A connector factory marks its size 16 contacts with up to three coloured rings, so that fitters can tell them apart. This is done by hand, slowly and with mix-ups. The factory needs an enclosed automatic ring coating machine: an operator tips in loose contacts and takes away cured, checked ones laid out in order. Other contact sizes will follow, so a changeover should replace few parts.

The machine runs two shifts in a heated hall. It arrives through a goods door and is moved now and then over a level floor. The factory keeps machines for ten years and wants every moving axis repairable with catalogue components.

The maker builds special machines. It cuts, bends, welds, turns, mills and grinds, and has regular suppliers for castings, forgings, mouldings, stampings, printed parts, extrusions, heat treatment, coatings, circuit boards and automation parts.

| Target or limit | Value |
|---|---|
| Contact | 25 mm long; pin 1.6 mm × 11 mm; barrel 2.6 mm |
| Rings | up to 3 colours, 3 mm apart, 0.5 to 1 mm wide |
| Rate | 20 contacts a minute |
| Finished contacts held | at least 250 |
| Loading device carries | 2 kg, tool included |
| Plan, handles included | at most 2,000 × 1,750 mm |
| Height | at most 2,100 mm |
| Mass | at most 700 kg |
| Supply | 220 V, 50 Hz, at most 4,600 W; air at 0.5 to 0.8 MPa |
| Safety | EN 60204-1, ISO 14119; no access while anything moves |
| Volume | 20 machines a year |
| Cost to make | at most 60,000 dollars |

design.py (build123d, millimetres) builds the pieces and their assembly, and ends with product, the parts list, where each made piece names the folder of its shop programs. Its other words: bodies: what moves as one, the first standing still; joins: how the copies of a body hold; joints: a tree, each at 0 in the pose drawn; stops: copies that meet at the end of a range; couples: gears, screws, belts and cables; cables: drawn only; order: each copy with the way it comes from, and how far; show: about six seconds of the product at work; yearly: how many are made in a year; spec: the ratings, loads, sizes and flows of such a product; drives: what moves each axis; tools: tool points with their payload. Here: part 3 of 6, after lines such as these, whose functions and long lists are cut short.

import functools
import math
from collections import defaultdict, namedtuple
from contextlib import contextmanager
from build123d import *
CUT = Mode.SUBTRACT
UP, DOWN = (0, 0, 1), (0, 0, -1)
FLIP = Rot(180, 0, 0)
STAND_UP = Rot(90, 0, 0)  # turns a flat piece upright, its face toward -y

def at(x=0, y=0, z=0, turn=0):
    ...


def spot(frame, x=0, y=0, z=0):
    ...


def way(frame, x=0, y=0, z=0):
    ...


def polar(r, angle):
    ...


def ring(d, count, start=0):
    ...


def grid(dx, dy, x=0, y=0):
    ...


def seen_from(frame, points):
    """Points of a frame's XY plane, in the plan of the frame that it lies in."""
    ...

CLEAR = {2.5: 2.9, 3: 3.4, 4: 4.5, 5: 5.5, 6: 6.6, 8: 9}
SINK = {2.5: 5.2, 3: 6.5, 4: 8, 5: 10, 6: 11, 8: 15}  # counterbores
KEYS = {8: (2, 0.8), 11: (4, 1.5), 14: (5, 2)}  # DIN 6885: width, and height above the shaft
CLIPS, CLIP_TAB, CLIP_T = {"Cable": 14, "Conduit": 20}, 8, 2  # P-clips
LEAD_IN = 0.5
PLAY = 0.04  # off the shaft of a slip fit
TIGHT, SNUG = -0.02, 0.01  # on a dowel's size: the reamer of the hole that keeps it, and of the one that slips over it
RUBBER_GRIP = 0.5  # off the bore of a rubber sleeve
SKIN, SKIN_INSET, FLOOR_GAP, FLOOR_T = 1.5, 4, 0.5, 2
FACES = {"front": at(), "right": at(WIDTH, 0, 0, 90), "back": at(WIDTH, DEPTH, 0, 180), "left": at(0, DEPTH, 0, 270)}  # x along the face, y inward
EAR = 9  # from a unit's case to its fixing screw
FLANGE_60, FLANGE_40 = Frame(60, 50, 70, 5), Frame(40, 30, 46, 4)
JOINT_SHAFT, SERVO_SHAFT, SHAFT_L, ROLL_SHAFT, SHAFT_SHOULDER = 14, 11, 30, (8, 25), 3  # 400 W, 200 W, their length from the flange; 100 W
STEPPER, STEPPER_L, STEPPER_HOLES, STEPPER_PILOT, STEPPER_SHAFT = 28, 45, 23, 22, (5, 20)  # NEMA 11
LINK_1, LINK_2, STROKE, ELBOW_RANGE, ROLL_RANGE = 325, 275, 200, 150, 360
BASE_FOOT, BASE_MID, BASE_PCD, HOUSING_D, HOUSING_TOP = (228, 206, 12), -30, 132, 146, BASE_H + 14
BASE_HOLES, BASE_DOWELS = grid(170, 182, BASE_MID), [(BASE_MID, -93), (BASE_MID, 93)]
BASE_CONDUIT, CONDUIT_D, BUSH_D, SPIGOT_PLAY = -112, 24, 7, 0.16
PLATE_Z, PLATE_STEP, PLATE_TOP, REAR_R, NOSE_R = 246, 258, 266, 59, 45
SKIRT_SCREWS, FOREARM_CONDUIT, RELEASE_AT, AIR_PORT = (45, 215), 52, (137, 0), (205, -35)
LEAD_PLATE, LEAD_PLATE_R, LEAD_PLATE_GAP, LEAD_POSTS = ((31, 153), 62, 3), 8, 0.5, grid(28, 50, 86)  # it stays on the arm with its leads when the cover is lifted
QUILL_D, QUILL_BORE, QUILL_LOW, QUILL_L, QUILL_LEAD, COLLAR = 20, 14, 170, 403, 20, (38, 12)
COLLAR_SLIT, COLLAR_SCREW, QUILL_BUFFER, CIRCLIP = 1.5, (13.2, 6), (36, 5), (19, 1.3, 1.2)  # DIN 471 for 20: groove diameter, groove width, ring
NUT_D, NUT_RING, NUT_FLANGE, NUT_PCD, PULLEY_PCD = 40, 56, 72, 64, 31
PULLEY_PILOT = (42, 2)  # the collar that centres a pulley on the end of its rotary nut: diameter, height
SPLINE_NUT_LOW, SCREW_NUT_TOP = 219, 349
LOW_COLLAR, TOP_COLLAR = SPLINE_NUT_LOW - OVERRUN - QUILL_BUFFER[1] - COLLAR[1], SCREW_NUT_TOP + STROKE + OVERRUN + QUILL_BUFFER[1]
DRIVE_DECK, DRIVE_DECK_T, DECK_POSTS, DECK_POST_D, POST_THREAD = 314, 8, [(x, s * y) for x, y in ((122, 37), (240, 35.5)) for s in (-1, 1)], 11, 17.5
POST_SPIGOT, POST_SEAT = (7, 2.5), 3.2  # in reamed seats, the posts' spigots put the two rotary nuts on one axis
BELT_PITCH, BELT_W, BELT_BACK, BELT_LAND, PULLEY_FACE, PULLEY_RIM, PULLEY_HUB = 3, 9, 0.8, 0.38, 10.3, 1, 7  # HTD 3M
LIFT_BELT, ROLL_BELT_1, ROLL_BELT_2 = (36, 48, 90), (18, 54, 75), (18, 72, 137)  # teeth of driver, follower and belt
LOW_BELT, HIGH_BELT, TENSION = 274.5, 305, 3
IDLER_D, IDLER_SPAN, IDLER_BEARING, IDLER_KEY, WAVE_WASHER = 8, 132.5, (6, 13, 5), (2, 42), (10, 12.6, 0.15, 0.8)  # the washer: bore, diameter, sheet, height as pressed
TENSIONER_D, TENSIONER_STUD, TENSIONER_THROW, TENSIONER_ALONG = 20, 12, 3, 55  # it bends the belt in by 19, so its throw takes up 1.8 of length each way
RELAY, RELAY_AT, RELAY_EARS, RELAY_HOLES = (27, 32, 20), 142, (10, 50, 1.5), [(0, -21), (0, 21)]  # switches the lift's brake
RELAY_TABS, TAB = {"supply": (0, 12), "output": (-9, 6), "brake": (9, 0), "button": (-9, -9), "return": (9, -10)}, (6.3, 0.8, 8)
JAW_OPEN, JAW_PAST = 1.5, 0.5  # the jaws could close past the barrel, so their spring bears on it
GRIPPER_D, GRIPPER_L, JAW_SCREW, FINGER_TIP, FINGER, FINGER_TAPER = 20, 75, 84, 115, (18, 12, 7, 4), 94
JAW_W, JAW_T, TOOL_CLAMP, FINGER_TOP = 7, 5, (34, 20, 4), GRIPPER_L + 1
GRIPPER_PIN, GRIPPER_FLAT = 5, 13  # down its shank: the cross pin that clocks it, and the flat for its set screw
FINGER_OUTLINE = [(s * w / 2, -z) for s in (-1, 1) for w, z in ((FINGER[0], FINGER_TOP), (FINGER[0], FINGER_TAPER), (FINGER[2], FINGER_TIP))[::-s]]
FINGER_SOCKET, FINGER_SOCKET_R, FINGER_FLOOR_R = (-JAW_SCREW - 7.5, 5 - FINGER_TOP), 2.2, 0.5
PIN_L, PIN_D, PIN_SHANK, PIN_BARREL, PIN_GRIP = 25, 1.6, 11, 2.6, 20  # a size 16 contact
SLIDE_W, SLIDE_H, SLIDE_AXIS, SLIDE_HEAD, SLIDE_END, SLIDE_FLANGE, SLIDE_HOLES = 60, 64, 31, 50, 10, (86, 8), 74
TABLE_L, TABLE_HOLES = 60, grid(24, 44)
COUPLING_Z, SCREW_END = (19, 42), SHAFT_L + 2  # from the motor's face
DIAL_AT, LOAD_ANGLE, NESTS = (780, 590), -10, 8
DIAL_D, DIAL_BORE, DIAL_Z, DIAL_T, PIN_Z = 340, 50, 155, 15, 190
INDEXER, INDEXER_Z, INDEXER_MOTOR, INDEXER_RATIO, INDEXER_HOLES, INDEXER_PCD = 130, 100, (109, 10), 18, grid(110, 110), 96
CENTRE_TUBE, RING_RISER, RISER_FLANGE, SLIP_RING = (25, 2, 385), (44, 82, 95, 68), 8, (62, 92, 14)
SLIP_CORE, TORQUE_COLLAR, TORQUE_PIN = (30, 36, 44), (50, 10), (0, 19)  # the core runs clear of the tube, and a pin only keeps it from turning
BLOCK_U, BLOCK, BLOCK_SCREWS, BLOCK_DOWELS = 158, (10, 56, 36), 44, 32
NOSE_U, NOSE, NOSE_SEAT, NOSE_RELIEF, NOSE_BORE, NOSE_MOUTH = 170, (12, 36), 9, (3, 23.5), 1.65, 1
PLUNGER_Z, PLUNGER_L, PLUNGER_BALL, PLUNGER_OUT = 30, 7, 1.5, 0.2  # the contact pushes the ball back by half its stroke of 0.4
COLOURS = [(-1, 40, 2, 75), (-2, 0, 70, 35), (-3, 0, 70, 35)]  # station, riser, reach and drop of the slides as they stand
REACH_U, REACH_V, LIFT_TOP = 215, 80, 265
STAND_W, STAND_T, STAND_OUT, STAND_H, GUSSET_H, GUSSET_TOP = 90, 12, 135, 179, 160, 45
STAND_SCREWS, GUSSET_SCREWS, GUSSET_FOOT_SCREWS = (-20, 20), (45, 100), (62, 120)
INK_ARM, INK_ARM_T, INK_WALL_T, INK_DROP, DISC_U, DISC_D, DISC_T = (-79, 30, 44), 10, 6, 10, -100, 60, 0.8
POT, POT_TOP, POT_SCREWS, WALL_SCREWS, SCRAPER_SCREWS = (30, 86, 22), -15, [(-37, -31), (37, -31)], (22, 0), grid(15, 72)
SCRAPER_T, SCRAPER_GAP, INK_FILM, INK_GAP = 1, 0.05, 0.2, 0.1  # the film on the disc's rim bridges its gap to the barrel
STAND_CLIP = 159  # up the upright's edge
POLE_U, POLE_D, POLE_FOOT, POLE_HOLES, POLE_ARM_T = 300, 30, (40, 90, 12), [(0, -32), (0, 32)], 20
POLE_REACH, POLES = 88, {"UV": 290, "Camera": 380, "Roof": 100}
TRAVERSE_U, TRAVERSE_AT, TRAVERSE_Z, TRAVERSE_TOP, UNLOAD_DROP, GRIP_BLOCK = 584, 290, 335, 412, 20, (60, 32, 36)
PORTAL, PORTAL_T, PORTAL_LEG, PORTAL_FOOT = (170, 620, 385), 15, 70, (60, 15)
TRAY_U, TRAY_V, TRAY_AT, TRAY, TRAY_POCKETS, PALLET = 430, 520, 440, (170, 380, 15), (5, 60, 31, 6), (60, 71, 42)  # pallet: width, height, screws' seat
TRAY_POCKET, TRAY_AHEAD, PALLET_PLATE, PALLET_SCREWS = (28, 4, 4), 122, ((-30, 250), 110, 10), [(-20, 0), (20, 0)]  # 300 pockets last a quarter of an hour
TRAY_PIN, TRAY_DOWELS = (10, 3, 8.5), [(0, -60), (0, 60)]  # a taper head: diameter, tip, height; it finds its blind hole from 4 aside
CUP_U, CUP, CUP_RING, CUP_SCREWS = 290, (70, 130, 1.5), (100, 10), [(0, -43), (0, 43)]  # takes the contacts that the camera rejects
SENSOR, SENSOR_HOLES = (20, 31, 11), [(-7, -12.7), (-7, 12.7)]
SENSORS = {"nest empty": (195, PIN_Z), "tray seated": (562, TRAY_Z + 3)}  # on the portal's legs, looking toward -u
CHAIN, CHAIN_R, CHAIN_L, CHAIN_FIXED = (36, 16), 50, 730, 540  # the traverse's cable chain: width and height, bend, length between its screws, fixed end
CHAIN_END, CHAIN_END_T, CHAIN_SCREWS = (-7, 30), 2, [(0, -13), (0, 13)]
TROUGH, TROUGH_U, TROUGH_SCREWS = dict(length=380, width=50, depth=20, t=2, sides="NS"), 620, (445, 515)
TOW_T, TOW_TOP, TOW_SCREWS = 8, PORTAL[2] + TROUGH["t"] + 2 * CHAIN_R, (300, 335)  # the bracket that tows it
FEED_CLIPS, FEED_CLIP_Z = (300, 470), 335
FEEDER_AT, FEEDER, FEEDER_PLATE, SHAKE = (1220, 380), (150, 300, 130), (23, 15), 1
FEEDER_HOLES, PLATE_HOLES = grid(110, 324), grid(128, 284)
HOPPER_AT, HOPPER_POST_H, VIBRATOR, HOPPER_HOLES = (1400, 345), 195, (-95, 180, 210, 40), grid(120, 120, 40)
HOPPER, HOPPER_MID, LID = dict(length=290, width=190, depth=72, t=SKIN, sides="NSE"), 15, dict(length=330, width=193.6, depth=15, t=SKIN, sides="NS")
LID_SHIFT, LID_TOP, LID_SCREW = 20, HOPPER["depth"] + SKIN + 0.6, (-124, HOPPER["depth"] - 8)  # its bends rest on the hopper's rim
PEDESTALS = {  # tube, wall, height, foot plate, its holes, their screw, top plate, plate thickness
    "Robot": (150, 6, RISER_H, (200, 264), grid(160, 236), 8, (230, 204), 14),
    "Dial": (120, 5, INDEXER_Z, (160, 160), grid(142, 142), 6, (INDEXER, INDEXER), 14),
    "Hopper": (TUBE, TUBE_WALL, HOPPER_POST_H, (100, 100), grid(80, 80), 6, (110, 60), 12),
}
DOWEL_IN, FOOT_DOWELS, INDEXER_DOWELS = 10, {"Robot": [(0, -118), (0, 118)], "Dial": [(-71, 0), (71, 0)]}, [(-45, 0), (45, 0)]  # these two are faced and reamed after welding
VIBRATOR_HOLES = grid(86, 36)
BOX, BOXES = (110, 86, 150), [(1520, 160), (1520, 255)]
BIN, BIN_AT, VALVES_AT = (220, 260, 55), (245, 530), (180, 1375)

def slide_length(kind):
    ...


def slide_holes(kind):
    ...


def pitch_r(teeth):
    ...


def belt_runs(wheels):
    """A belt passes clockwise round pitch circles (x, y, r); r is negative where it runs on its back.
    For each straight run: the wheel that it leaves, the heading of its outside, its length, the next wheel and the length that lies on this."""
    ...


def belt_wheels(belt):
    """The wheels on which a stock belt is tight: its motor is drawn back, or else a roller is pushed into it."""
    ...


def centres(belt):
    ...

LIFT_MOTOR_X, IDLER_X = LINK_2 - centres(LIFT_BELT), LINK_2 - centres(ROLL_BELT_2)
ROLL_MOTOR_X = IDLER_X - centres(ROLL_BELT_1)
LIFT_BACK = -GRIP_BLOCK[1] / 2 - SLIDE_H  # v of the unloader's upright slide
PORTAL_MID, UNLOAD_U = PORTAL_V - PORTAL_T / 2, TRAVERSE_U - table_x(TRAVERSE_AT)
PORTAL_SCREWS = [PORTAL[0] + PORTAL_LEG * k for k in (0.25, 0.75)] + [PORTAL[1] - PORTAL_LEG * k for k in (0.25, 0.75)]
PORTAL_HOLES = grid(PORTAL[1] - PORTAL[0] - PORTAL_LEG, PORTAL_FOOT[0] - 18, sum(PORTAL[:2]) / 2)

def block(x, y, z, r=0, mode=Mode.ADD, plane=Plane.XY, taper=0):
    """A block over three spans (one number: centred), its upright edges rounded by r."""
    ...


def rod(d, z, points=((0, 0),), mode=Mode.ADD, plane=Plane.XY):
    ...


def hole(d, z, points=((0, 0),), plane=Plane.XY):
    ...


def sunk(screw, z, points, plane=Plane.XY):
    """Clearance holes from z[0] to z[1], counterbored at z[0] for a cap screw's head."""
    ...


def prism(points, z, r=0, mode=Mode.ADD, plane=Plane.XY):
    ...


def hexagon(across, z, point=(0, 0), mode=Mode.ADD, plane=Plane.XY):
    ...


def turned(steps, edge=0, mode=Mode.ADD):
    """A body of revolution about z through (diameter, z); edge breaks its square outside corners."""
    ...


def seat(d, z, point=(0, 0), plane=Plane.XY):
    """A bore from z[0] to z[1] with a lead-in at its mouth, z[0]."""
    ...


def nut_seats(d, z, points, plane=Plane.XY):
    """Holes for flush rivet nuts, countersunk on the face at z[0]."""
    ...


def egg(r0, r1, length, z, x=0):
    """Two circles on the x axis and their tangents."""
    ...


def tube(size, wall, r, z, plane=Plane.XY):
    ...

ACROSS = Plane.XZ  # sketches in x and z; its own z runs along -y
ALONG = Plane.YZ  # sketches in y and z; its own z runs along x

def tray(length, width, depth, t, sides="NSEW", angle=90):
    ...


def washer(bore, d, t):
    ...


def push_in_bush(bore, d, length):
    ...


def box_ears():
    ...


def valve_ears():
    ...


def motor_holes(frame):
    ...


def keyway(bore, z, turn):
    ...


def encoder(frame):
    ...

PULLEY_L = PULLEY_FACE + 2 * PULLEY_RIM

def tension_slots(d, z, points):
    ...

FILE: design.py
def make_drive_deck():
    z = (DRIVE_DECK, DRIVE_DECK + DRIVE_DECK_T)
    with BuildPart() as deck:
        extrude(egg(45, 40, LINK_2 - 100, z[0], 100), DRIVE_DECK_T)
        seat(NUT_RING, z[::-1], (LINK_2, 0))
        hole(4, z, seen_from(at(LINK_2), ring(NUT_PCD, 6, 30)))
        for frame, x in ((FLANGE_60, LIFT_MOTOR_X), (FLANGE_40, ROLL_MOTOR_X)):  # the motors slide to tension their belts
            tension_slots(frame.pilot + 0.2, z, [(x, 0)])
            tension_slots(CLEAR[frame.screw], z, seen_from(at(x), motor_holes(frame)))
        seat(IDLER_BEARING[1] + SNUG, (z[0], z[0] + IDLER_BEARING[2] + WAVE_WASHER[3]), (IDLER_X, 0))  # the upper bearing floats under a wave washer
        hole(10.5, z, [(IDLER_X, 0)])
        hole(CLEAR[5], z, DECK_POSTS)
        hole(POST_SPIGOT[0] + SNUG, (z[0], z[0] + POST_SEAT), DECK_POSTS)
        hole(4, z, LEAD_POSTS)
        hole(BUSH_D, z, [AIR_PORT])
        hole(3, z, seen_from(at(RELAY_AT), RELAY_HOLES))
    return deck.part


def make_deck_post():
    length, d, out = DRIVE_DECK - PLATE_TOP, POST_SPIGOT[0] - 0.01, POST_SPIGOT[1]
    with BuildPart() as post:
        turned([(0, -out), (d, -out), (d, 0), (DECK_POST_D, 0), (DECK_POST_D, length), (d, length), (d, length + out), (0, length + out)], 0.3)
        hole(5, (-out, POST_THREAD - out))
        hole(5, (length + out - POST_THREAD, length + out))
    return post.part


def make_wave_washer():  # 1.3 high when free
    bore, d, t, high = WAVE_WASHER
    rims = [Edge.make_spline([(*polar(size / 2, a), (high - t) / 2 * (1 + math.cos(math.radians(3 * a)))) for a in range(0, 360, 10)], periodic=True) for size in (bore, d)]
    with BuildPart() as spring:
        extrude(Face.make_surface_from_curves(*rims), t, dir=UP)
    return spring.part


def make_idler_shaft():
    d, length = IDLER_BEARING[0], DRIVE_DECK - PLATE_TOP
    with BuildPart() as shaft:
        turned([(0, -4.8), (d, -4.8), (d, 0), (IDLER_D - 0.02, 0), (IDLER_D - 0.02, length), (d, length), (d, length + 4.8), (0, length + 4.8)], 0.3)
        add(make_idler_key(), mode=CUT)
    return shaft.part


def make_idler_key():  # drives both pulleys
    (w, length), top = IDLER_KEY, IDLER_D / 2 + KEYS[IDLER_D][1]
    with BuildPart() as key:
        with BuildSketch(ACROSS.offset(-top)):
            with Locations((0, (DRIVE_DECK - PLATE_TOP) / 2)):
                SlotOverall(length, w, 90)
        extrude(amount=w)
    return key.part


def tensioner_frame():
    """The roller lies on the back of the second roll belt, whose pulleys can't be moved."""
    x, y, _ = belt_wheels(ROLL_BELT_2)[1]
    return at(IDLER_X + x, y, PLATE_TOP)


def make_tensioner_stud():  # turned by its hexagon, locked from under the link
    with BuildPart() as stud:
        hexagon(17, (0, 3))
        turned([(0, 3), (TENSIONER_STUD, 3), (TENSIONER_STUD, 14.1), (TENSIONER_STUD + 3, 14.1), (TENSIONER_STUD + 3, 15), (0, 15)])
        hole(4, (0, 12), [(TENSIONER_THROW, 0)])
    return stud.part


def make_tensioner_roller():
    with BuildPart() as roller:
        turned([(TENSIONER_STUD + PLAY, 3.05), (TENSIONER_D, 3.05), (TENSIONER_D, 14.05), (TENSIONER_STUD + PLAY, 14.05)], LEAD_IN)
    return roller.part


def bearing_ring(plain, track):
    w = IDLER_BEARING[2]
    with BuildPart() as race:
        turned([(plain, 0), (track, 0), (track, w / 2 - 1), (track + 2, w / 2), (track, w / 2 + 1), (track, w), (plain, w)], 0.15)
    return race.part


def make_idler_outer_ring():
    return bearing_ring(IDLER_BEARING[1], 8.24)


def make_idler_inner_ring():
    return bearing_ring(IDLER_BEARING[0], 8.2)


GROOVE = [(-1.08, 0), (-0.62, 1.28), (0.62, 1.28), (1.08, 0)]  # along the rim, depth


def pulley(teeth, bore, hub=0, key_at=90, rims=False, nut_side=1):
    """Teeth centred on z = 0; keyed, with a hub and its set screw above, or else centred on a rotary nut above (1) or below (-1) and bolted to it. Only a belt's driver has rims, so the belt slides onto its follower."""
    r, half = pitch_r(teeth) - BELT_LAND, PULLEY_L / 2
    with BuildPart() as wheel:
        prism([polar(r - deep, 360 * k / teeth + math.degrees(side / r)) for k in range(teeth) for side, deep in GROOVE], PULLEY_L)
        for s in (-1, 1) * rims:
            rod(2 * r + 4, (s * PULLEY_FACE / 2, s * half))
        if hub:
            rod(hub, (half, half + PULLEY_HUB))
            hole(3, (0, hub), [(0, half + PULLEY_HUB / 2)], ALONG)
            keyway(bore, (-half, half + PULLEY_HUB), key_at)
        else:
            pilot = (nut_side * half, nut_side * (half + PULLEY_PILOT[1]))
            rod(PULLEY_PILOT[0], pilot)
            hole(NUT_D + SNUG, pilot)
            hole(CLEAR[3], PULLEY_L, ring(PULLEY_PCD, 6))
        hole(bore, (-half, half + PULLEY_HUB))
    return wheel.part


def make_small_pulley():
    return pulley(ROLL_BELT_1[0], IDLER_D, 16, rims=True)


def make_idler_pulley():
    return pulley(ROLL_BELT_1[1], IDLER_D, 16, idler_turn() - mesh_turn(ROLL_BELT_2, False) - 90)


def make_spline_pulley():
    return pulley(ROLL_BELT_2[1], QUILL_D + 2, nut_side=-1)


def make_lift_pulley():
    return pulley(LIFT_BELT[0], SERVO_SHAFT, 19, rims=True)


def make_nut_pulley():
    return pulley(LIFT_BELT[1], QUILL_D + 2)


def belt_point(belt, s, h):
    """The point s along the loop, clockwise from the driver's top, and h outside the pitch line."""
    for (x, y, r), heading, run, wheel, wrap in belt_runs(belt_wheels(belt)):
        if s < run:
            return x + (r + h) * math.cos(heading) + s * math.sin(heading), y + (r + h) * math.sin(heading) - s * math.cos(heading)
        (x, y, r), heading, s = wheel, heading - (s - run) / wheel[2], s - run - wrap
        if s < 0:
            break
    return x + (r + h) * math.cos(heading), y + (r + h) * math.sin(heading)


def mesh_turn(belt, follower):
    """The turn of a pulley that puts its grooves under the belt's teeth."""
    x, y = belt_point(belt, (belt[2] // 2 if follower else belt[2] - 1) * BELT_PITCH + BELT_PITCH / 2, 0)
    return math.degrees(math.atan2(y, x - centres(belt) * follower))


def meshed(belt, near):
    """The turn of a belt's follower, near that one, at which they mesh."""
    mesh, tooth = mesh_turn(belt, True), 360 / belt[1]
    return mesh + tooth * round((near - mesh) / tooth)


def idler_turn():
    """The large idler pulley meshes with its belt, and its keyway lies over the small one's."""
    return meshed(ROLL_BELT_1, mesh_turn(ROLL_BELT_2, False) + 180)


def timing_belt(belt):
    tooth = [(-1, -BELT_LAND + 0.03), (-0.45, -BELT_LAND - 1.15), (0.45, -BELT_LAND - 1.15), (1, -BELT_LAND + 0.03)]
    with BuildPart() as loop:
        with BuildSketch() as back:
            with BuildLine():
                s = 0
                for _, _, run, _, wrap in belt_runs(belt_wheels(belt)):
                    Line(*(belt_point(belt, s + along, BELT_BACK) for along in (0, run)))
                    ThreePointArc(*(belt_point(belt, s + run + along, BELT_BACK) for along in (0, wrap / 2, wrap)))
                    s += run + wrap
            make_face()
        extrude(back.sketch, BELT_W / 2, both=True)
        prism([belt_point(belt, (k + 0.5) * BELT_PITCH + u, h) for k in range(belt[2]) for u, h in tooth], BELT_W, mode=CUT)
    return loop.part


def make_lift_belt():
    return timing_belt(LIFT_BELT)


def make_first_roll_belt():
    return timing_belt(ROLL_BELT_1)


def make_second_roll_belt():
    return timing_belt(ROLL_BELT_2)


def make_quill():
    groove = TOP_COLLAR + COLLAR[1] - QUILL_LOW
    with BuildPart() as shaft:
        turned([(QUILL_BORE, 0), (QUILL_D - 0.02, 0), (QUILL_D - 0.02, QUILL_L), (QUILL_BORE, QUILL_L)], LEAD_IN)
        hole(3, (0, QUILL_L), [(0, s * QUILL_D / 2) for s in (-1, 1)])
        block((QUILL_D / 2 - 1, QUILL_D), QUILL_D, (5, 15), mode=CUT)
        turned([(CIRCLIP[0], groove), (QUILL_D, groove), (QUILL_D, groove + CIRCLIP[1]), (CIRCLIP[0], groove + CIRCLIP[1])], mode=CUT)
    return shaft.part


def nut_housing(length):
    """The flanged outer ring of a rotary nut; the flange seats on z = 0, the ring stands from z = -8."""
    with BuildPart() as housing:
        turned([(NUT_D + 0.06, -8), (NUT_RING - PLAY, -8), (NUT_RING - PLAY, 0), (NUT_FLANGE, 0), (NUT_FLANGE, 7), (NUT_RING - 1, 7), (NUT_RING - 1, length), (NUT_D + 0.06, length),
                (NUT_D + 0.06, 18), (NUT_D + 6.06, 15), (NUT_D + 0.06, 12)], LEAD_IN)
        hole(CLEAR[4], (0, 7), ring(NUT_PCD, 6, 30))
    return housing.part


def rotary_nut(z, splined):
    with BuildPart() as part:
        turned([(QUILL_D + 0.04, z[0]), (NUT_D, z[0]), (NUT_D, 12), (NUT_D + 6, 15), (NUT_D, 18), (NUT_D, z[1]), (QUILL_D + 0.04, z[1])], LEAD_IN)
        if splined:
            rod(2.94, (z[0] + 3, z[1] - 3), [(0, s * QUILL_D / 2) for s in (-1, 1)])  # the rows of balls
        hole(3, (z[0], z[0] + 10), ring(PULLEY_PCD, 6))
    return part.part


SCREW_NUT_Z = (HIGH_BELT + PULLEY_L / 2 - DRIVE_DECK - DRIVE_DECK_T, SCREW_NUT_TOP - DRIVE_DECK - DRIVE_DECK_T)
SPLINE_NUT_Z = (PLATE_Z - LOW_BELT + PULLEY_L / 2, PLATE_Z - SPLINE_NUT_LOW)


def make_nut_housing():
    return nut_housing(25)


def make_screw_nut():
    return rotary_nut(SCREW_NUT_Z, False)


def make_spline_nut():
    return rotary_nut(SPLINE_NUT_Z, True)


def make_stop_collar():
    (d, h), (x, head) = COLLAR, COLLAR_SCREW
    with BuildPart() as collar:
        turned([(QUILL_D, 0), (d, 0), (d, h), (QUILL_D, h)], LEAD_IN)
        for size, y in ((4, (0, d)), (CLEAR[4], (-d, 0)), (SINK[4], (-d, -head))):
            hole(size, y, [(x, h / 2)], ACROSS)
        block((0, d), COLLAR_SLIT, (0, h), mode=CUT)
    return collar.part


def make_quill_buffer():
    return washer(QUILL_D - RUBBER_GRIP, *QUILL_BUFFER)


def make_quill_circlip():  # backs up the top collar, so that the quill can't drop out
    groove, _, t = CIRCLIP
    with BuildPart() as clip:
        rod(groove + 4, (0, t), [(0, 0.5)])
        block(11.6, (-groove / 2 - 3, -5), (0, t), 1.5)
        hole(groove, (0, t))
        block(3.6, (-groove, 0), (0, t), mode=CUT)
        hole(2, (0, t), [(s * 3.8, -groove / 2 - 1.3) for s in (-1, 1)])
    return clip.part


def make_tool_clamp():
    d, deep, web = TOOL_CLAMP
    with BuildPart() as clamp:
        turned([(GRIPPER_D, -web - deep), (d, -web - deep), (d, deep), (QUILL_D, deep), (QUILL_D, 0), (QUILL_BORE, 0), (QUILL_BORE, -web), (GRIPPER_D, -web)], LEAD_IN)
        hole(5, (0, d), [(0, deep / 2)], ALONG)
        hole(5, (-d, 0), [(0, -web - GRIPPER_FLAT)], ACROSS)
        hole(4 + TIGHT, d, [(0, -web - GRIPPER_PIN)], ACROSS)
    return clamp.part


JAW_IN = PIN_BARREL / 2

def make_gripper():
    with BuildPart() as body:
        turned([(0, -GRIPPER_L), (GRIPPER_D - PLAY, -GRIPPER_L), (GRIPPER_D - PLAY, 0), (0, 0)], LEAD_IN)
        for s in (-1, 1):
            block((s * 8.5, s * 12), 20, (-GRIPPER_L, 12 - GRIPPER_L), mode=CUT)
            run = (s * (JAW_IN - JAW_PAST - 0.02), s * (JAW_IN + JAW_T + JAW_OPEN + 0.02))
            block(JAW_W + 0.06, run, (-GRIPPER_L, 3 - GRIPPER_L), mode=CUT)
            block(JAW_W + 2.06, run, (3 - GRIPPER_L, 6.06 - GRIPPER_L), mode=CUT)
        rod(7, (-8, -17), [(0, -45)], plane=ALONG)  # push-in fitting
        hole(4 + SNUG, GRIPPER_D, [(0, -GRIPPER_PIN)], ACROSS)
        block(GRIPPER_D, (GRIPPER_D / 2 - 1, GRIPPER_D), (-GRIPPER_FLAT - 4, 4 - GRIPPER_FLAT), mode=CUT)
    return body.part


def make_gripper_jaw():
    with BuildPart() as jaw:
        block(JAW_W, (JAW_IN, JAW_IN + JAW_T), (-JAW_SCREW - 5, 3.03 - GRIPPER_L))
        chamfer(jaw.edges().filter_by(Axis.Z).group_by(Axis.Y)[-1], FINGER_FLOOR_R)
        block(JAW_W + 2, (JAW_IN, JAW_IN + JAW_T), (3.03 - GRIPPER_L, 6.03 - GRIPPER_L))
        hole(3, (-20, 0), [(0, -JAW_SCREW)], ACROSS)
    return jaw.part


def make_finger():
    w, t, _, tip_t = FINGER
    with BuildPart() as finger:
        prism(FINGER_OUTLINE, (-t, -JAW_IN), plane=ACROSS)
        prism([(t, -FINGER_TAPER), (tip_t, -FINGER_TIP), (t, -FINGER_TIP)], 2 * w, mode=CUT, plane=ALONG)
        with BuildPart(mode=CUT) as socket:  # keys it to the jaw
            block(JAW_W + 0.1, FINGER_SOCKET, (-JAW_IN - JAW_T, 0), FINGER_SOCKET_R, plane=ACROSS)
            fillet(socket.edges().group_by(Axis.Y)[-1], FINGER_FLOOR_R)
        hole(CLEAR[3], (-t, 0), [(0, -JAW_SCREW)], ACROSS)
    return finger.part


def make_contact():
    with BuildPart() as pin:
        turned([(0, 0), (0.8, 0), (PIN_D, 0.8), (PIN_D, PIN_SHANK), (PIN_BARREL, PIN_SHANK + 0.5), (PIN_BARREL, PIN_L), (1.7, PIN_L), (1.7, PIN_L - 6), (0, PIN_L - 6)])
    return pin.part


def make_brake_relay():
    (w, length, high), (tab_w, tab_t, tab_h) = RELAY, TAB
    with BuildPart() as relay:
        block(w, length, (0, high), 2)
        block(*RELAY_EARS[:2], (0, RELAY_EARS[2]), 2)
        for x, y in RELAY_TABS.values():
            block((x - tab_w / 2, x + tab_w / 2), (y - tab_t / 2, y + tab_t / 2), (high, high + tab_h))
        hole(CLEAR[3], (0, RELAY_EARS[2]), RELAY_HOLES)
    return relay.part


def make_elbow_encoder():
    return encoder(FLANGE_60)


def make_lift_encoder():
    return encoder(FLANGE_60)


# Welded pedestals: a foot plate, a square tube and a top plate


def pedestal_foot(kind):
    *_, size, holes, screw, _, t = PEDESTALS[kind]
    with BuildPart() as plate:
        block(*size, (0, t), 8)
        hole(CLEAR[screw], (0, t), holes)
        hole(CENTRE_TUBE[0] + 0.3, (0, t))
        if kind in FOOT_DOWELS:
            hole(6 + SNUG, (0, DOWEL_IN + 1), FOOT_DOWELS[kind])
    return plate.part


def pedestal_tube(kind):
    size, wall, height, *_, t = PEDESTALS[kind]
    with BuildPart() as post:
        tube(size, wall, 2 * wall, (0, height - 2 * t))
    return post.part


def pedestal_top(kind, d, holes, dowelled=(), bore=0):
    *_, size, t = PEDESTALS[kind]
    with BuildPart() as plate:
        block(*size, (-t, 0), 8)
        hole(d, (-t, 0), holes)
        if dowelled:
            hole(6 + TIGHT, (-DOWEL_IN - 1, 0), dowelled)
        if bore:
            hole(bore, (-t, 0))
    return plate.part


def make_riser_foot():
    return pedestal_foot("Robot")


def make_riser_tube():
    return pedestal_tube("Robot")


def make_riser_top():
    return pedestal_top("Robot", 8, *(seen_from(at(-BASE_MID), points) for points in (BASE_HOLES, BASE_DOWELS)))


def make_dial_foot():
    return pedestal_foot("Dial")


def make_dial_tube():
    return pedestal_tube("Dial")


def make_dial_top():
    return pedestal_top("Dial", 6, INDEXER_HOLES, INDEXER_DOWELS, DIAL_BORE)


def make_hopper_foot():
    return pedestal_foot("Hopper")


def make_hopper_tube():
    return pedestal_tube("Hopper")


def make_hopper_top():
    return pedestal_top("Hopper", 6, VIBRATOR_HOLES)


def make_centre_tube():
    d, wall, length = CENTRE_TUBE
    return washer(d - 2 * wall, d, length)


def make_centre_bush():
    return push_in_bush(16, CENTRE_TUBE[0] - 2 * CENTRE_TUBE[1], 8)


# Dial


INDEXER_TOP = DIAL_Z - INDEXER_Z
INDEXER_INPUT = Plane((0, *INDEXER_MOTOR), x_dir=UP, z_dir=(0, -1, 0))  # the motor's face; its shaft points to the table


def make_indexer():
    with BuildPart() as body:
        block(INDEXER, INDEXER, (0, 40), 8)
        block(FLANGE_60.size, FLANGE_60.size, (0, INDEXER_MOTOR[0] - INDEXER / 2), plane=INDEXER_INPUT)
        turned([(0, 0), (DIAL_BORE, 0), (DIAL_BORE, 15), (106.06, 15), (106.06, 24), (112.06, 27), (106.06, 30), (106.06, 40), (0, 40)], mode=CUT)
        sunk(6, (40, 0), INDEXER_HOLES)
        hole(6 + SNUG, (0, DOWEL_IN + 1), INDEXER_DOWELS)
        for d, z in ((FLANGE_60.pilot, (0, 3)), (30, (0, COUPLING_Z[1] + 1)), (8.04, (COUPLING_Z[1], 57)), (10.4, (57, 69))):
            hole(d, z, plane=INDEXER_INPUT)
        block((0, FLANGE_60.size), 20, COUPLING_Z, mode=CUT, plane=INDEXER_INPUT)  # the key's way to the coupling
        hole(5, (0, 12.5), motor_holes(FLANGE_60), INDEXER_INPUT)
    return body.part


def make_indexer_table():
    with BuildPart() as table:
        turned([(DIAL_BORE - 6, 15.05), (106, 15.05), (106, 24), (112, 27), (106, 30), (106, 41), (110, 41), (110, INDEXER_TOP), (DIAL_BORE - PLAY, INDEXER_TOP), (DIAL_BORE - PLAY, INDEXER_TOP + 4), (DIAL_BORE - 6, INDEXER_TOP + 4)])
        hole(5, (INDEXER_TOP - 14, INDEXER_TOP), ring(INDEXER_PCD, 6))
    return table.part


def make_indexer_input():  # the pinion under the table's face gear
    with BuildPart() as pinion:
        turned([(0, SCREW_END), (8, SCREW_END), (8, 57.03), (10, 57.03), (10, 68.97), (0, 68.97)])
    return pinion.part


def block_holes(apart):
    return [(BLOCK_U + BLOCK[0] / 2, s * apart / 2) for s in (-1, 1)]


def round_dial(points):
    return [p for k in range(NESTS) for p in seen_from(at(turn=k * 360 / NESTS), points)]


def make_dial():
    with BuildPart() as dial:
        rod(DIAL_D, (0, DIAL_T))
        seat(DIAL_BORE, (0, DIAL_T))
        sunk(5, (DIAL_T, 0), ring(INDEXER_PCD, 6))
        hole(4, (0, DIAL_T), ring(RING_RISER[3], 4, 45) + round_dial(block_holes(BLOCK_SCREWS)))
        hole(3 + TIGHT, (DIAL_T - 7, DIAL_T), round_dial(block_holes(BLOCK_DOWELS)))
    return dial.part


def make_ring_riser():
    d, flange, height, pcd = RING_RISER
    neck = height - RISER_FLANGE
    with BuildPart() as riser:
        turned([(d - 10, 0), (flange, 0), (flange, RISER_FLANGE), (d, RISER_FLANGE), (d, neck), (flange, neck), (flange, height), (d - 10, height)], LEAD_IN)
        hole(CLEAR[4], (0, RISER_FLANGE), ring(pcd, 4, 45))
        hole(9, (neck, height), ring(pcd, 4, 45))  # the key's way to the lower screws
        hole(4, (neck, height), ring(pcd + 4, 4))
    return riser.part


def make_slip_ring():
    (d, height, _), (_, neck, track) = SLIP_RING, (size + 0.06 for size in SLIP_CORE)
    with BuildPart() as housing:
        turned([(neck, 0), (RING_RISER[1], 0), (RING_RISER[1], 4), (d, 4), (d, height), (neck, height), (neck, height - 6), (track, height - 6), (track, 10), (neck, 10)], LEAD_IN)
        hole(CLEAR[4], (0, 4), ring(RING_RISER[3] + 4, 4))
    return housing.part


def make_slip_ring_core():
    (_, height, collar), (bore, neck, track) = SLIP_RING, SLIP_CORE
    with BuildPart() as core:
        turned([(bore, 0), (neck, 0), (neck, 10.05), (track, 10.05), (track, height - 6.05), (neck, height - 6.05), (neck, height + 1), (track, height + 1), (track, height + collar), (bore, height + collar)])
        block(4 + PLAY, (0, track), (height + 4, height + collar), mode=CUT)
    return core.part


def make_torque_collar():
    (d, h), bore = TORQUE_COLLAR, CENTRE_TUBE[0] + 0.1
    with BuildPart() as collar:
        turned([(bore, 0), (d, 0), (d, h), (bore, h)], LEAD_IN)
        hole(5, (0, d), [(0, h / 2)], ALONG)
        hole(4 + TIGHT, (0, h), [TORQUE_PIN])
    return collar.part


def stepper_holes():
    return grid(STEPPER_HOLES, STEPPER_HOLES)


def make_stepper():
    with BuildPart() as case:
        block(STEPPER, STEPPER, (-STEPPER_L, 0), 2.5)
        rod(STEPPER_PILOT - PLAY, (0, 2))
        hole(2.5, (-5, 0), stepper_holes())
        hole(15, (-30, -5))
        hole(STEPPER_SHAFT[0] + 0.04, (-34, 2))
    return case.part


def make_stepper_rotor():
    d, length = STEPPER_SHAFT
    with BuildPart() as rotor:
        turned([(0, -33), (d, -33), (d, -29.95), (14.5, -29.95), (14.5, -5.05), (d, -5.05), (d, length), (0, length)])
        block((d / 2 - 0.5, d), d, (7, length), mode=CUT)
    return rotor.part


def make_spindle_block():  # the spindle's axis is z, the dial lies below in -y
    t, w, h = BLOCK
    low = DIAL_Z + DIAL_T - PIN_Z
    with BuildPart() as part:
        block(w, (low, low + h), (0, t))
        seat(STEPPER_PILOT, (0, t))
        sunk(2.5, (t, 0), stepper_holes())
        hole(CLEAR[4], (-low - h, -low), [(s * BLOCK_SCREWS / 2, t / 2) for s in (-1, 1)], ACROSS)
        hole(3 + SNUG, (-low - 5, -low), [(s * BLOCK_DOWELS / 2, t / 2) for s in (-1, 1)], ACROSS)
    return part.part


def make_spindle_nose():  # the contact's pin runs in its bore, and the contact's shoulder stops in its mouth
    (d, length), (relief, deep) = NOSE, NOSE_RELIEF
    with BuildPart() as nose:
        turned([(5, 0), (d, 0), (d, length - 3), (d - 6, length), (NOSE_BORE + 2 * NOSE_MOUTH, length), (NOSE_BORE, length - NOSE_MOUTH), (NOSE_BORE, deep), (relief, deep), (relief, NOSE_SEAT), (5, NOSE_SEAT)])
        hole(3, (0, d), [(0, 4.5)], ALONG)
        hole(3, d, [(0, PLUNGER_Z)], ALONG)
    return nose.part


def make_ball_plunger():
    with BuildPart() as plunger:
        rod(3, (PLUNGER_OUT, PLUNGER_OUT + PLUNGER_L))
        add(make_plunger_ball(), mode=CUT)
        block(0.4, 3, (PLUNGER_L - 0.6, PLUNGER_L + 1), mode=CUT)
    return plunger.part


def make_plunger_ball():
    with BuildPart() as ball:
        Sphere(PLUNGER_BALL / 2, align=(Align.CENTER, Align.CENTER, Align.MIN))
    return ball.part


# Ball screw slides: x runs from the motor's face along the travel, z up from the base


def slide_body(kind):
    length = slide_length(kind)
    axis = [(0, SLIDE_AXIS)]
    with BuildPart() as body:
        block((0, length), SLIDE_W, (0, 46))
        block((SLIDE_HEAD, length), SLIDE_FLANGE[0], (0, SLIDE_FLANGE[1]))
        block((0, SLIDE_HEAD), SLIDE_W, (0, 2 * SLIDE_AXIS))
        block((SLIDE_HEAD, length - SLIDE_END), 40, (10, 46), mode=CUT)
        block((SLIDE_HEAD, length - SLIDE_END), 46, (14, 20), mode=CUT)  # ball tracks
        block((14, COUPLING_Z[1] + 1), 32, (14, 2 * SLIDE_AXIS), mode=CUT)
        hole(FLANGE_60.pilot, (0, 3), axis, ALONG)
        hole(30, (0, 14), axis, ALONG)
        hole(8.04, (COUPLING_Z[1], length - 2), axis, ALONG)
        hole(5, (0, 12.5), [(y, SLIDE_AXIS + z) for y, z in motor_holes(FLANGE_60)], ALONG)
        hole(CLEAR[5], (0, SLIDE_FLANGE[1]), slide_holes(kind))
    return body.part


def slide_screw(kind):
    end = slide_length(kind) - SLIDE_END
    with BuildPart() as screw:
        turned([(0, SCREW_END), (8, SCREW_END), (8, SLIDE_HEAD + 0.03), (12, SLIDE_HEAD + 0.03), (12, end - 0.03), (8, end - 0.03), (8, end + 7), (0, end + 7)])
    return screw.part


def make_short_slide():
    return slide_body("Short")


def make_long_slide():
    return slide_body("Long")


def make_tray_slide():
    return slide_body("Tray")


def make_short_screw():
    return slide_screw("Short")


def make_long_screw():
    return slide_screw("Long")


def make_tray_screw():
    return slide_screw("Tray")


def slide_table():
    with BuildPart() as table:
        block(TABLE_L, 39.9, (11, 47))
        block(TABLE_L, 45.9, (14.04, 19.96))
        block(TABLE_L, SLIDE_W, (47, SLIDE_H))
        hole(12.1, TABLE_L, [(0, SLIDE_AXIS)], ALONG)
        hole(5, (SLIDE_H - 13, SLIDE_H), TABLE_HOLES)
    return table.part


def make_short_table():
    return slide_table()


def make_long_table():
    return slide_table()


def make_tray_table():
    return slide_table()


def make_coupling():
    (a, b), hub = COUPLING_Z, 10
    with BuildPart() as coupling:
        turned([(SERVO_SHAFT, a), (25, a), (25, a + hub), (21, a + hub), (21, b - hub), (25, b - hub), (25, b), (8, b), (8, SHAFT_L + 1), (SERVO_SHAFT, SHAFT_L + 1)], LEAD_IN)
    return coupling.part


# Colour stations; u and v as for the dial, about the upright slide's screw


STAND_V = SLIDE_AXIS  # the upright's face
GUSSET_U = (STAND_W - STAND_T) / 2
STAND_Z = SLIDE_H + STAND_T  # the top of the stand's foot


def make_slide_riser():
    with BuildPart() as riser:
        block((SLIDE_HEAD - 10, slide_length("Short")), SLIDE_FLANGE[0], (0, COLOURS[0][1]), 4)
        hole(CLEAR[5], (0, COLOURS[0][1]), slide_holes("Short"))
    return riser.part


def stand_foot_holes():
    return [(u, STAND_V + STAND_T / 2) for u in STAND_SCREWS] + [(GUSSET_U, v) for v in GUSSET_FOOT_SCREWS]


def make_stand_foot():
    with BuildPart() as foot:
        block(STAND_W, (STAND_V, STAND_OUT), (0, STAND_T))
        sunk(5, (STAND_T, 0), seen_from(at(0, REACH_V), TABLE_HOLES))
        sunk(5, (0, STAND_T), stand_foot_holes())
    return foot.part


def make_stand_upright():  # its y runs up from the foot, its z toward the slide
    with BuildPart() as upright:
        block(STAND_W, (0, STAND_H), (-STAND_T, 0))
        hole(5, (-STAND_T, 0), [(y, LIFT_TOP - STAND_Z - x) for x, y in slide_holes("Short")])
        sunk(5, (0, -STAND_T), [(GUSSET_U, z) for z in GUSSET_SCREWS])
        hole(5, (-15, 0), [(u, -STAND_T / 2) for u in STAND_SCREWS], ACROSS)
        hole(4, (STAND_W / 2 - 12, STAND_W / 2), [(STAND_CLIP, -STAND_T / 2)], ALONG)
    return upright.part


def make_stand_gusset():  # its x runs out from the upright, its y up
    w = STAND_OUT - STAND_V - STAND_T
    with BuildPart() as gusset:
        prism([(0, 0), (w, 0), (w, 30), (GUSSET_TOP, GUSSET_H), (0, GUSSET_H)], STAND_T)
        hole(5, (-15, 0), [(v - STAND_V - STAND_T, 0) for v in GUSSET_FOOT_SCREWS], ACROSS)
        hole(5, (0, 15), [(z, 0) for z in GUSSET_SCREWS], ALONG)
    return gusset.part


def make_ink_arm():
    with BuildPart() as arm:
        block(INK_ARM[:2], INK_ARM[2], (0, INK_ARM_T))
        sunk(5, (INK_ARM_T, 0), [(y, x) for x, y in TABLE_HOLES])
        hole(4, (INK_ARM[0], INK_ARM[0] + 14), [(z - INK_DROP, INK_ARM_T / 2) for z in WALL_SCREWS], ALONG)
    return arm.part


WALL_V = SLIDE_H - SLIDE_AXIS + INK_ARM_T / 2


def make_ink_wall():  # the disc's axis is z
    with BuildPart() as wall:
        block(POT[1], (POT_TOP - POT[2], INK_DROP + INK_ARM[2] / 2), (0, INK_WALL_T), 2)
        seat(STEPPER_PILOT, (0, INK_WALL_T))
        hole(CLEAR[2.5], (0, INK_WALL_T), stepper_holes())
        hole(CLEAR[4], (0, INK_WALL_T), [(WALL_V, z) for z in WALL_SCREWS])
        hole(4, (0, INK_WALL_T), POT_SCREWS)
    return wall.part


DISC_OUT = INK_ARM[0] - DISC_U  # from the stepper's face to the disc
POT_MID = INK_WALL_T + POT[0] / 2


def make_colour_disc():
    with BuildPart() as disc:
        turned([(5, -12), (12, -12), (12, -1), (20, -1), (26, -DISC_T / 2), (DISC_D, -DISC_T / 2), (DISC_D, DISC_T / 2), (5, DISC_T / 2)])
        hole(3, (0, 12), [(0, -6)], ALONG)
    return disc.part


def make_ink_pot():  # its rim on z = 0, the wall toward -x
    with BuildPart() as pot:
        block(POT[0], POT[1], (-POT[2], 0), 2)
        block(POT[0] - 8, 60, (3 - POT[2], 0), 4.5, CUT)
        hole(CLEAR[4], POT[0], [(v, z - POT_TOP) for v, z in POT_SCREWS], ALONG)
        hole(3, (-9.5, 0), SCRAPER_SCREWS)
    return pot.part


def make_scraper():  # two cover the pot and keep the light out; each wipes one flank of the disc, and its step sets the film on the rim
    flank, end = DISC_T / 2 + SCRAPER_GAP, POT[1] / 2
    rim = math.sqrt((DISC_D / 2 + INK_FILM) ** 2 - (POT_TOP + SCRAPER_T) ** 2)
    with BuildPart() as scraper:
        prism([(flank, -end), (POT[0] / 2, -end), (POT[0] / 2, end), (-DISC_T / 2, end), (-DISC_T / 2, rim), (flank, rim)], (0, SCRAPER_T))
        hole(CLEAR[3] + 0.4, (0, SCRAPER_T), SCRAPER_SCREWS[2:])  # room to set it with a feeler gauge
    return scraper.part


# Stands for the UV head and the two cameras


def make_pole_foot():
    with BuildPart() as foot:
        block(*POLE_FOOT[:2], (0, POLE_FOOT[2]), 4)
        sunk(8, (0, POLE_FOOT[2]), [(0, 0)])
        hole(CLEAR[5], (0, POLE_FOOT[2]), POLE_HOLES)
    return foot.part


def pole(kind):
    with BuildPart() as bar:
        rod(POLE_D, (0, POLES[kind]))
        hole(8, (0, 24))
    return bar.part


def make_uv_pole():
    return pole("UV")


def make_camera_pole():
    return pole("Camera")


def make_roof_pole():
    return pole("Roof")


def make_pole_arm():
    with BuildPart() as arm:
        block((-POLE_REACH - 23, 23), 42, (0, POLE_ARM_T), 10)
        for x, s in ((0, 1), (-POLE_REACH, -1)):
            seat(POLE_D + 0.1, (POLE_ARM_T, 0), (x, 0))
            hole(5, (x, x + s * 23), [(0, POLE_ARM_T / 2)], ALONG)
    return arm.part


def make_lens():
    with BuildPart() as lens:
        turned([(0, 3), (28, 3), (28, 0), (36, 0), (36, 16), (33, 16), (33, 36), (POLE_D, 36), (POLE_D, 95), (25.4, 95), (25.4, 99), (0, 99)], LEAD_IN)  # C-mount
    return lens.part


def make_camera():
    with BuildPart() as camera:
        block(29, 29, (0, 50), 5)
        hole(25.4, (0, 6))
        rod(14, (50, 66))
    return camera.part


def make_uv_head():
    with BuildPart() as head:
        turned([(0, 12), (30, 12), (38, 0), (40, 0), (POLE_D + 2, 16), (POLE_D, 16), (POLE_D, 105), (12, 105), (12, 118), (0, 118)])
    return head.part


# Unloader and tray


def make_portal():  # its x is u, its y the height
    u0, u1, top = PORTAL
    with BuildPart() as portal:
        block((u0, u1), (PORTAL_FOOT[1], top), PORTAL_T, 2)
        block((u0 + PORTAL_LEG, u1 - PORTAL_LEG), (-50, 2 * TRAVERSE_Z - top), PORTAL_T, 20, CUT)
        hole(5, PORTAL_T, [(TRAVERSE_U - x, TRAVERSE_Z + y) for x, y in slide_holes("Long")])
        hole(6, (-PORTAL_FOOT[1] - 18, 0), [(u, 0) for u in PORTAL_SCREWS], ACROSS)
        hole(3, (-PORTAL_T / 2, 12 - PORTAL_T / 2), [p for place in SENSORS.values() for p in seen_from(at(*place), SENSOR_HOLES)])
        hole(4, PORTAL_T, [(u, FEED_CLIP_Z) for u in FEED_CLIPS])
        hole(4, (-top, 14 - top), [(u, 0) for u in TROUGH_SCREWS], ACROSS)
    return portal.part


def make_portal_foot():
    with BuildPart() as foot:
        block(PORTAL[:2], PORTAL_FOOT[0], (0, PORTAL_FOOT[1]))
        sunk(6, (0, PORTAL_FOOT[1]), [(u, 0) for u in PORTAL_SCREWS])
        hole(CLEAR[6], (0, PORTAL_FOOT[1]), PORTAL_HOLES)
    return foot.part


def make_cross_plate():  # in the upright slide's coordinates
    with BuildPart() as plate:
        block((SLIDE_HEAD - 5, slide_length("Short") - 5), SLIDE_FLANGE[0], (-STAND_T, 0), 3)
        hole(5, (-STAND_T, 0), slide_holes("Short"))
        sunk(5, (0, -STAND_T), [(TRAVERSE_TOP - TRAVERSE_Z + y, x) for x, y in TABLE_HOLES])
        hole(4, (-SLIDE_FLANGE[0] / 2, 12 - SLIDE_FLANGE[0] / 2), [(TRAVERSE_TOP - z, -STAND_T / 2) for z in TOW_SCREWS], ACROSS)
    return plate.part


def tow_screws():
    return [(LIFT_BACK - STAND_T / 2, z) for z in TOW_SCREWS]


def make_tow_bracket():  # its x is v, its y the height
    back, front, tip, low = LIFT_BACK - STAND_T - 1, LIFT_BACK + 10, PORTAL_MID - CHAIN[0] / 2 - 4, TOW_SCREWS[0] - 12
    with BuildPart() as bracket:
        prism([(back, low), (front, low), (front + 26, TRAVERSE_TOP - 18), (front + 26, TRAVERSE_TOP + 30), (front, TOW_TOP - 28), (front, TOW_TOP), (tip, TOW_TOP), (tip, TOW_TOP - 16), (back - 25, TOW_TOP - 26), (back, TRAVERSE_TOP)], (-TOW_T, 0), 4)
        hole(CLEAR[4], (-TOW_T, 0), tow_screws())
        hole(4, (-TOW_TOP, 12 - TOW_TOP), [(PORTAL_MID + v, -TOW_T / 2) for _, v in CHAIN_SCREWS], ACROSS)
    return bracket.part


def make_chain_trough():
    with BuildPart() as trough:
        tray(**TROUGH)
        hole(CLEAR[4], (0, TROUGH["t"]), [(u - TROUGH_U, 0) for u in TROUGH_SCREWS] + seen_from(at(CHAIN_FIXED - TROUGH_U), CHAIN_SCREWS))
    return trough.part


def make_chain_end():
    (w, h), t = CHAIN, CHAIN_END_T
    with BuildPart() as bracket:
        block(CHAIN_END, w + 2 * t, (0, h + t))
        block(CHAIN_END, w + 0.4, (t, h + t), mode=CUT)
        hole(CLEAR[4], (0, t), CHAIN_SCREWS)
    return bracket.part


def make_part_sensor():
    with BuildPart() as sensor:
        block(*SENSOR[:2], (0, SENSOR[2]), 1)
        block((-SENSOR[0] / 2, 0.5 - SENSOR[0] / 2), 16, (2, SENSOR[2] - 2), mode=CUT)
        hole(CLEAR[3], (0, SENSOR[2]), SENSOR_HOLES)
    return sensor.part


def make_reject_cup():
    d, h, t = CUP
    with BuildPart() as cup:
        turned([(0, 0), (d, 0), (d, h), (d - 2 * t, h), (d - 2 * t, t), (0, t)], LEAD_IN)
    return cup.part


def make_cup_ring():
    d, t = CUP_RING
    with BuildPart() as holder:
        rod(d, (0, t))
        hole(CUP[0] + 1, (0, t))
        hole(CLEAR[4], (0, t), CUP_SCREWS)
    return holder.part


def make_gripper_block():
    w, d, h = GRIP_BLOCK
    with BuildPart() as holder:
        block(w, d, (-h, 0))
        seat(GRIPPER_D, (-h, 0))
        sunk(5, (-d / 2, d / 2), [(y, x - h / 2) for x, y in TABLE_HOLES], ACROSS)
        hole(5, (-d / 2, 0), [(0, -GRIPPER_FLAT)], ACROSS)
        hole(4 + TIGHT, d, [(0, -GRIPPER_PIN)], ACROSS)
    return holder.part


def make_pallet():
    with BuildPart() as pallet:
        block(PALLET[0], PALLET[0], (0, PALLET[1]))
        hole(CLEAR[5], (0, PALLET[1]), TABLE_HOLES)
        hole(SINK[5], PALLET[1:], TABLE_HOLES)
        hole(6, (PALLET[1] - 18, PALLET[1]), PALLET_SCREWS)
    return pallet.part


ON_PALLET = at(TRAY_AHEAD, 0, PALLET_PLATE[2], 90)


def make_pallet_plate():
    t = PALLET_PLATE[2]
    with BuildPart() as plate:
        block(*PALLET_PLATE[:2], (0, t), 8)
        sunk(6, (t, 0), PALLET_SCREWS)
        hole(6 + TIGHT, (0, t), seen_from(ON_PALLET, TRAY_DOWELS))
    return plate.part


def make_tray_dowel():
    d, tip, high = TRAY_PIN
    with BuildPart() as pin:
        turned([(0, -9), (6, -9), (6, 0), (d, 0), (d, 2.5), (tip, high), (0, high)], 0.3)
    return pin.part


def tray_pockets():
    nx, ny, dx, dy = TRAY_POCKETS
    return [((i - (nx - 1) / 2) * dx, (j - (ny - 1) / 2) * dy) for j in range(ny) for i in range(nx)]


def make_output_tray():
    with BuildPart() as plate:
        block(*TRAY[:2], (0, TRAY[2]), 6)
        with BuildSketch(Plane.XY.offset(TRAY[2])):
            with Locations(*tray_pockets()):
                SlotOverall(*TRAY_POCKET[:2])
        extrude(amount=-TRAY_POCKET[2], mode=CUT)
        for point in TRAY_DOWELS:
            seat(TRAY_PIN[0] + 0.3, (0, TRAY_PIN[2] + 0.5), point)
    return plate.part


# Feeder and hopper


def make_feeder():
    w, length, h = FEEDER
    with BuildPart() as body:
        block(w, length, (0, h - 12), 6)
        block(w, length + 48, (0, 8), 6)
        hole(CLEAR[5], (0, 8), FEEDER_HOLES)
        hole(24.06, (h - 42, h - 12), grid(90, 230))  # voice coils
        hole(30, (h - 42 - 2 * SHAKE - 4, h - 42), grid(90, 230))
        rod(16, (length / 2, length / 2 + 22), [(15, 100)], plane=ACROSS)
    return body.part


def make_feeder_platform():  # with the back light
    w, length, h = FEEDER
    with BuildPart() as platform:
        block(w, length, (h - 12 + SHAKE + 1, h + 12), 6)
        rod(24, (h - 42 - SHAKE, h), grid(90, 230))
        rod(29, (h - 42 - SHAKE - 4, h - 42 - SHAKE), grid(90, 230))
        hole(4, (h, h + 12), PLATE_HOLES)
    return platform.part


def make_feeder_plate():
    h, deep = FEEDER_PLATE
    with BuildPart() as plate:
        block(FEEDER[0] - 6, FEEDER[1], (0, h), 6)
        block(FEEDER[0] - 20, FEEDER[1] - 20, (h - deep, h), 20, CUT)
        sunk(4, (h, 0), PLATE_HOLES)
    return plate.part


def make_vibrator():
    x0, x1, w, h = VIBRATOR
    with BuildPart() as body:
        block((x0, x1), w, (0, h), 3)
        block((x1 - 110, x1), (-w / 2 - 12, -w / 2 + 5), (0, h), 2)
        hole(10, (w / 2 - 6, w / 2 + 12), [(x, h / 2) for x in (x0 + 20, x0 + 130, x0 + 155, x1 - 85, x1 - 55, x1 - 20)], ACROSS)
        sunk(6, (h, 0), VIBRATOR_HOLES)
        block((95, 135), 80.06, (12, h), mode=CUT)
        block((95, 135), 90.06, (12, 20.06), mode=CUT)
        hole(4, (x0, x0 + 10), [(s * 70, 12) for s in (-1, 1)], ALONG)
    return body.part


def make_vibrator_top():
    h = VIBRATOR[3]
    with BuildPart() as top:
        block((60, 170), 150, (h + 2, h + 12), 3)
        for s in (-1, 1):
            block((-40, 70), (s * 45, s * 75), (h + 2, h + 12), 3)
        block((95 + SHAKE, 135 - SHAKE), 80, (12.03, h + 2))
        block((95 + SHAKE, 135 - SHAKE), 90, (12.03, 20.03))
        hole(5, (h + 2, h + 12), HOPPER_HOLES)
    return top.part


def make_hopper():
    with BuildPart() as hopper:
        tray(**HOPPER)
        hole(CLEAR[5], (0, SKIN), [(x - HOPPER_MID, y) for x, y in HOPPER_HOLES])
        for s in (-1, 1):
            nut_seats(4, (s * HOPPER["width"] / 2, 0), [LID_SCREW], ACROSS)
    return hopper.part


def make_hopper_lid():
    with BuildPart() as lid:
        tray(**LID)
        hole(CLEAR[4], LID["width"], [(LID_SCREW[0] - LID_SHIFT, LID_TOP - LID_SCREW[1])], ACROSS)
    return lid.part


def make_side_light():
    with BuildPart() as light:
        block(24, 120, (0, 18), 3)
        block(14, 160, (0, 3), 3)
        hole(CLEAR[4], (0, 3), [(0, s * 70) for s in (-1, 1)])
    return light.part


def deck_box():
    with BuildPart() as box:
        block(*BOX[:2], (0, BOX[2]), 4)
        block(BOX[0] - 12, BOX[1] - 12, (BOX[2] - 4, BOX[2]), 2, CUT)
        rod(18, (BOX[2] - 4, BOX[2] + 10), [(-25, 0)])
        block(BOX[0] + 4 * EAR, 20, (0, 3), 3)
        hole(CLEAR[4], (0, 3), box_ears())
    return box.part


def make_vibrator_controller():
    return deck_box()


def make_light_controller():
    return deck_box()


def make_parts_bin():
    with BuildPart() as box:
        block(BIN[0] - 10, BIN[1] - 10, (0, BIN[2]), 10, taper=-5)
        block(BIN[0] - 15, BIN[1] - 15, (2.5, BIN[2]), 8, CUT, taper=-5)
    return box.part


def make_valve_island():
    with BuildPart() as island:
        block(190, 60, (0, 6), 3)
        block(150, 60, (0, 22), 2)
        for k in range(3):
            block((5 + 22 * k, 23 + 22 * k), (-40, 40), (22, 52), 2)
        rod(20, (22, 98), [(-62, -15)])  # silencer
        hole(CLEAR[4], (0, 6), valve_ears())
    return island.part


# How the pieces go together: each copy's place and body, the joins, the joints and the order of assembly

PLACES, BODIES = defaultdict(list), defaultdict(list, frame=[])
JOINS, JOINTS, STOPS, COUPLES, DRIVES, ORDER, EARTHS = [], [], [], [], [], [], {}
BENCHES = [ORDER]


def copy(piece, place, body="frame"):
    PLACES[piece].append(place)
    name = f"{piece}-{len(PLACES[piece])}"
    BODIES[body].append(name)
    return name


def copies(piece, shape):
    return [place * shape for place in PLACES[piece]]


def step(names, source, travel):
    BENCHES[-1].append({"put": names, "from": list(source), "travel": travel} if BENCHES[-1] else {"put": names})
    return names


def put(piece, place, source=None, body="frame", travel=120, to=(), by="weld"):
    """One copy, brought from source (else along its own z) and joined to the copies in to."""
    name = copy(piece, place, body)
    step([name], source or way(place, z=1), travel)
    JOINS.extend([name, other, by] for other in to)
    return name


def put_all(piece, places, source, body="frame", travel=120):
    return step([copy(piece, place, body) for place in places], source, travel)


def bolt(size, frame, points=((0, 0),), body="frame", kind="Screw", well=2):
    """Screws whose heads bear on the frame's XY plane, at the bottom of a well; on all that moves or shakes they get thread locker."""
    return put_all(f"{kind} {size}", [frame * Pos(*p) for p in points], way(frame, z=1), body, float(size.split("x")[1]) + well)


def bolt_under(size, frame, points=((0, 0),), body="frame", kind="Screw", well=2):
    return bolt(size, frame * FLIP, [(x, -y) for x, y in points], body, kind, well)


def nuts(d, frame, points, body="frame"):
    """Nuts that stand on the frame's XY plane."""
    put_all(f"Nut M{d}", [frame * Pos(*p) for p in points], way(frame, z=1), body, 20)


def nuts_under(d, frame, points, body="frame"):
    nuts(d, frame * FLIP, [(x, -y) for x, y in points], body)


def dowels(size, frame, points, deep, host, body="frame", well=0):
    """Dowels pressed that deep into the frame's XY plane."""
    JOINS.extend([pin, host, "press"] for pin in put_all(f"Dowel {size}", [frame * Pos(*p, -deep) for p in points], way(frame, z=1), body, deep + well + 2))


def fit_clip(kind, frame, body="frame"):
    put(f"{kind} clip", frame, body=body, travel=20)
    bolt("M4x10", frame * Pos(0, 0, CLIP_T), body=body, kind="Button screw")


def rivet_nuts(d, frame, points, host, body="frame"):
    """Threads for a thin wall, set flush with the frame's XY plane."""
    JOINS.extend([name, host, "crimp"] for name in put_all(f"Rivet nut M{d}", [frame * Pos(*p) for p in points], way(frame, z=1), body, 20))


def earth(name, frame, screw=None, body="frame"):
    """The ring terminal of an earth wire on bare metal, under a screw of its own or the nut of a stud."""
    EARTHS[name] = frame
    put("Ring terminal", frame, body=body, travel=20)
    if screw:
        bolt(screw, frame * Pos(0, 0, 1))
    else:
        nuts(5, frame * Pos(0, 0, 1), [(0, 0)], body)


def by_way_of(*moves):
    """The last step's way in begins further out."""
    last = BENCHES[-1][-1]
    travel = last.pop("travel")
    last["path"] = [[v * travel for v in last.pop("from")], *map(list, moves)]


def grub(size, frame, r, z, body):
    """A set screw along the frame's x, its tip at r."""
    return bolt(size, frame * Pos(r + float(size.split("x")[1]), 0, z) * Rot(0, 90, 0), body=body, kind="Set screw")


@contextmanager
def aside(name, source, travel=300):
    """What is put inside is built on the bench, then brought in as one."""
    BENCHES.append([])
    yield
    ORDER.append({"group": name, "steps": BENCHES.pop()})
    step(["@" + name], source, travel)

def joint(name, kind, on, frame, axis=UP, span=None, **more):
    """The body of the same name moves on this joint."""
    JOINTS.append({"name": name, "type": kind, "on": on, "moves": name, "at": spot(frame), "axis": way(frame, *axis), **({"range": list(span)} if span else {}), **more})


def drive(name, by, rated, peak, speed, brake=False, **more):
    DRIVES.append({"joint": name, "by": list(by), "rated": rated, "peak": peak, "speed": speed, "brake": brake, **more})


def geared(follower, driver, ratio, between):
    COUPLES.append({"follows": follower, "drive": driver, "ratio": ratio, "between": list(between), "unit": True})


def wall(face):
    return FACES[face] * Pos(0, SKIN_INSET + SKIN) * STAND_UP
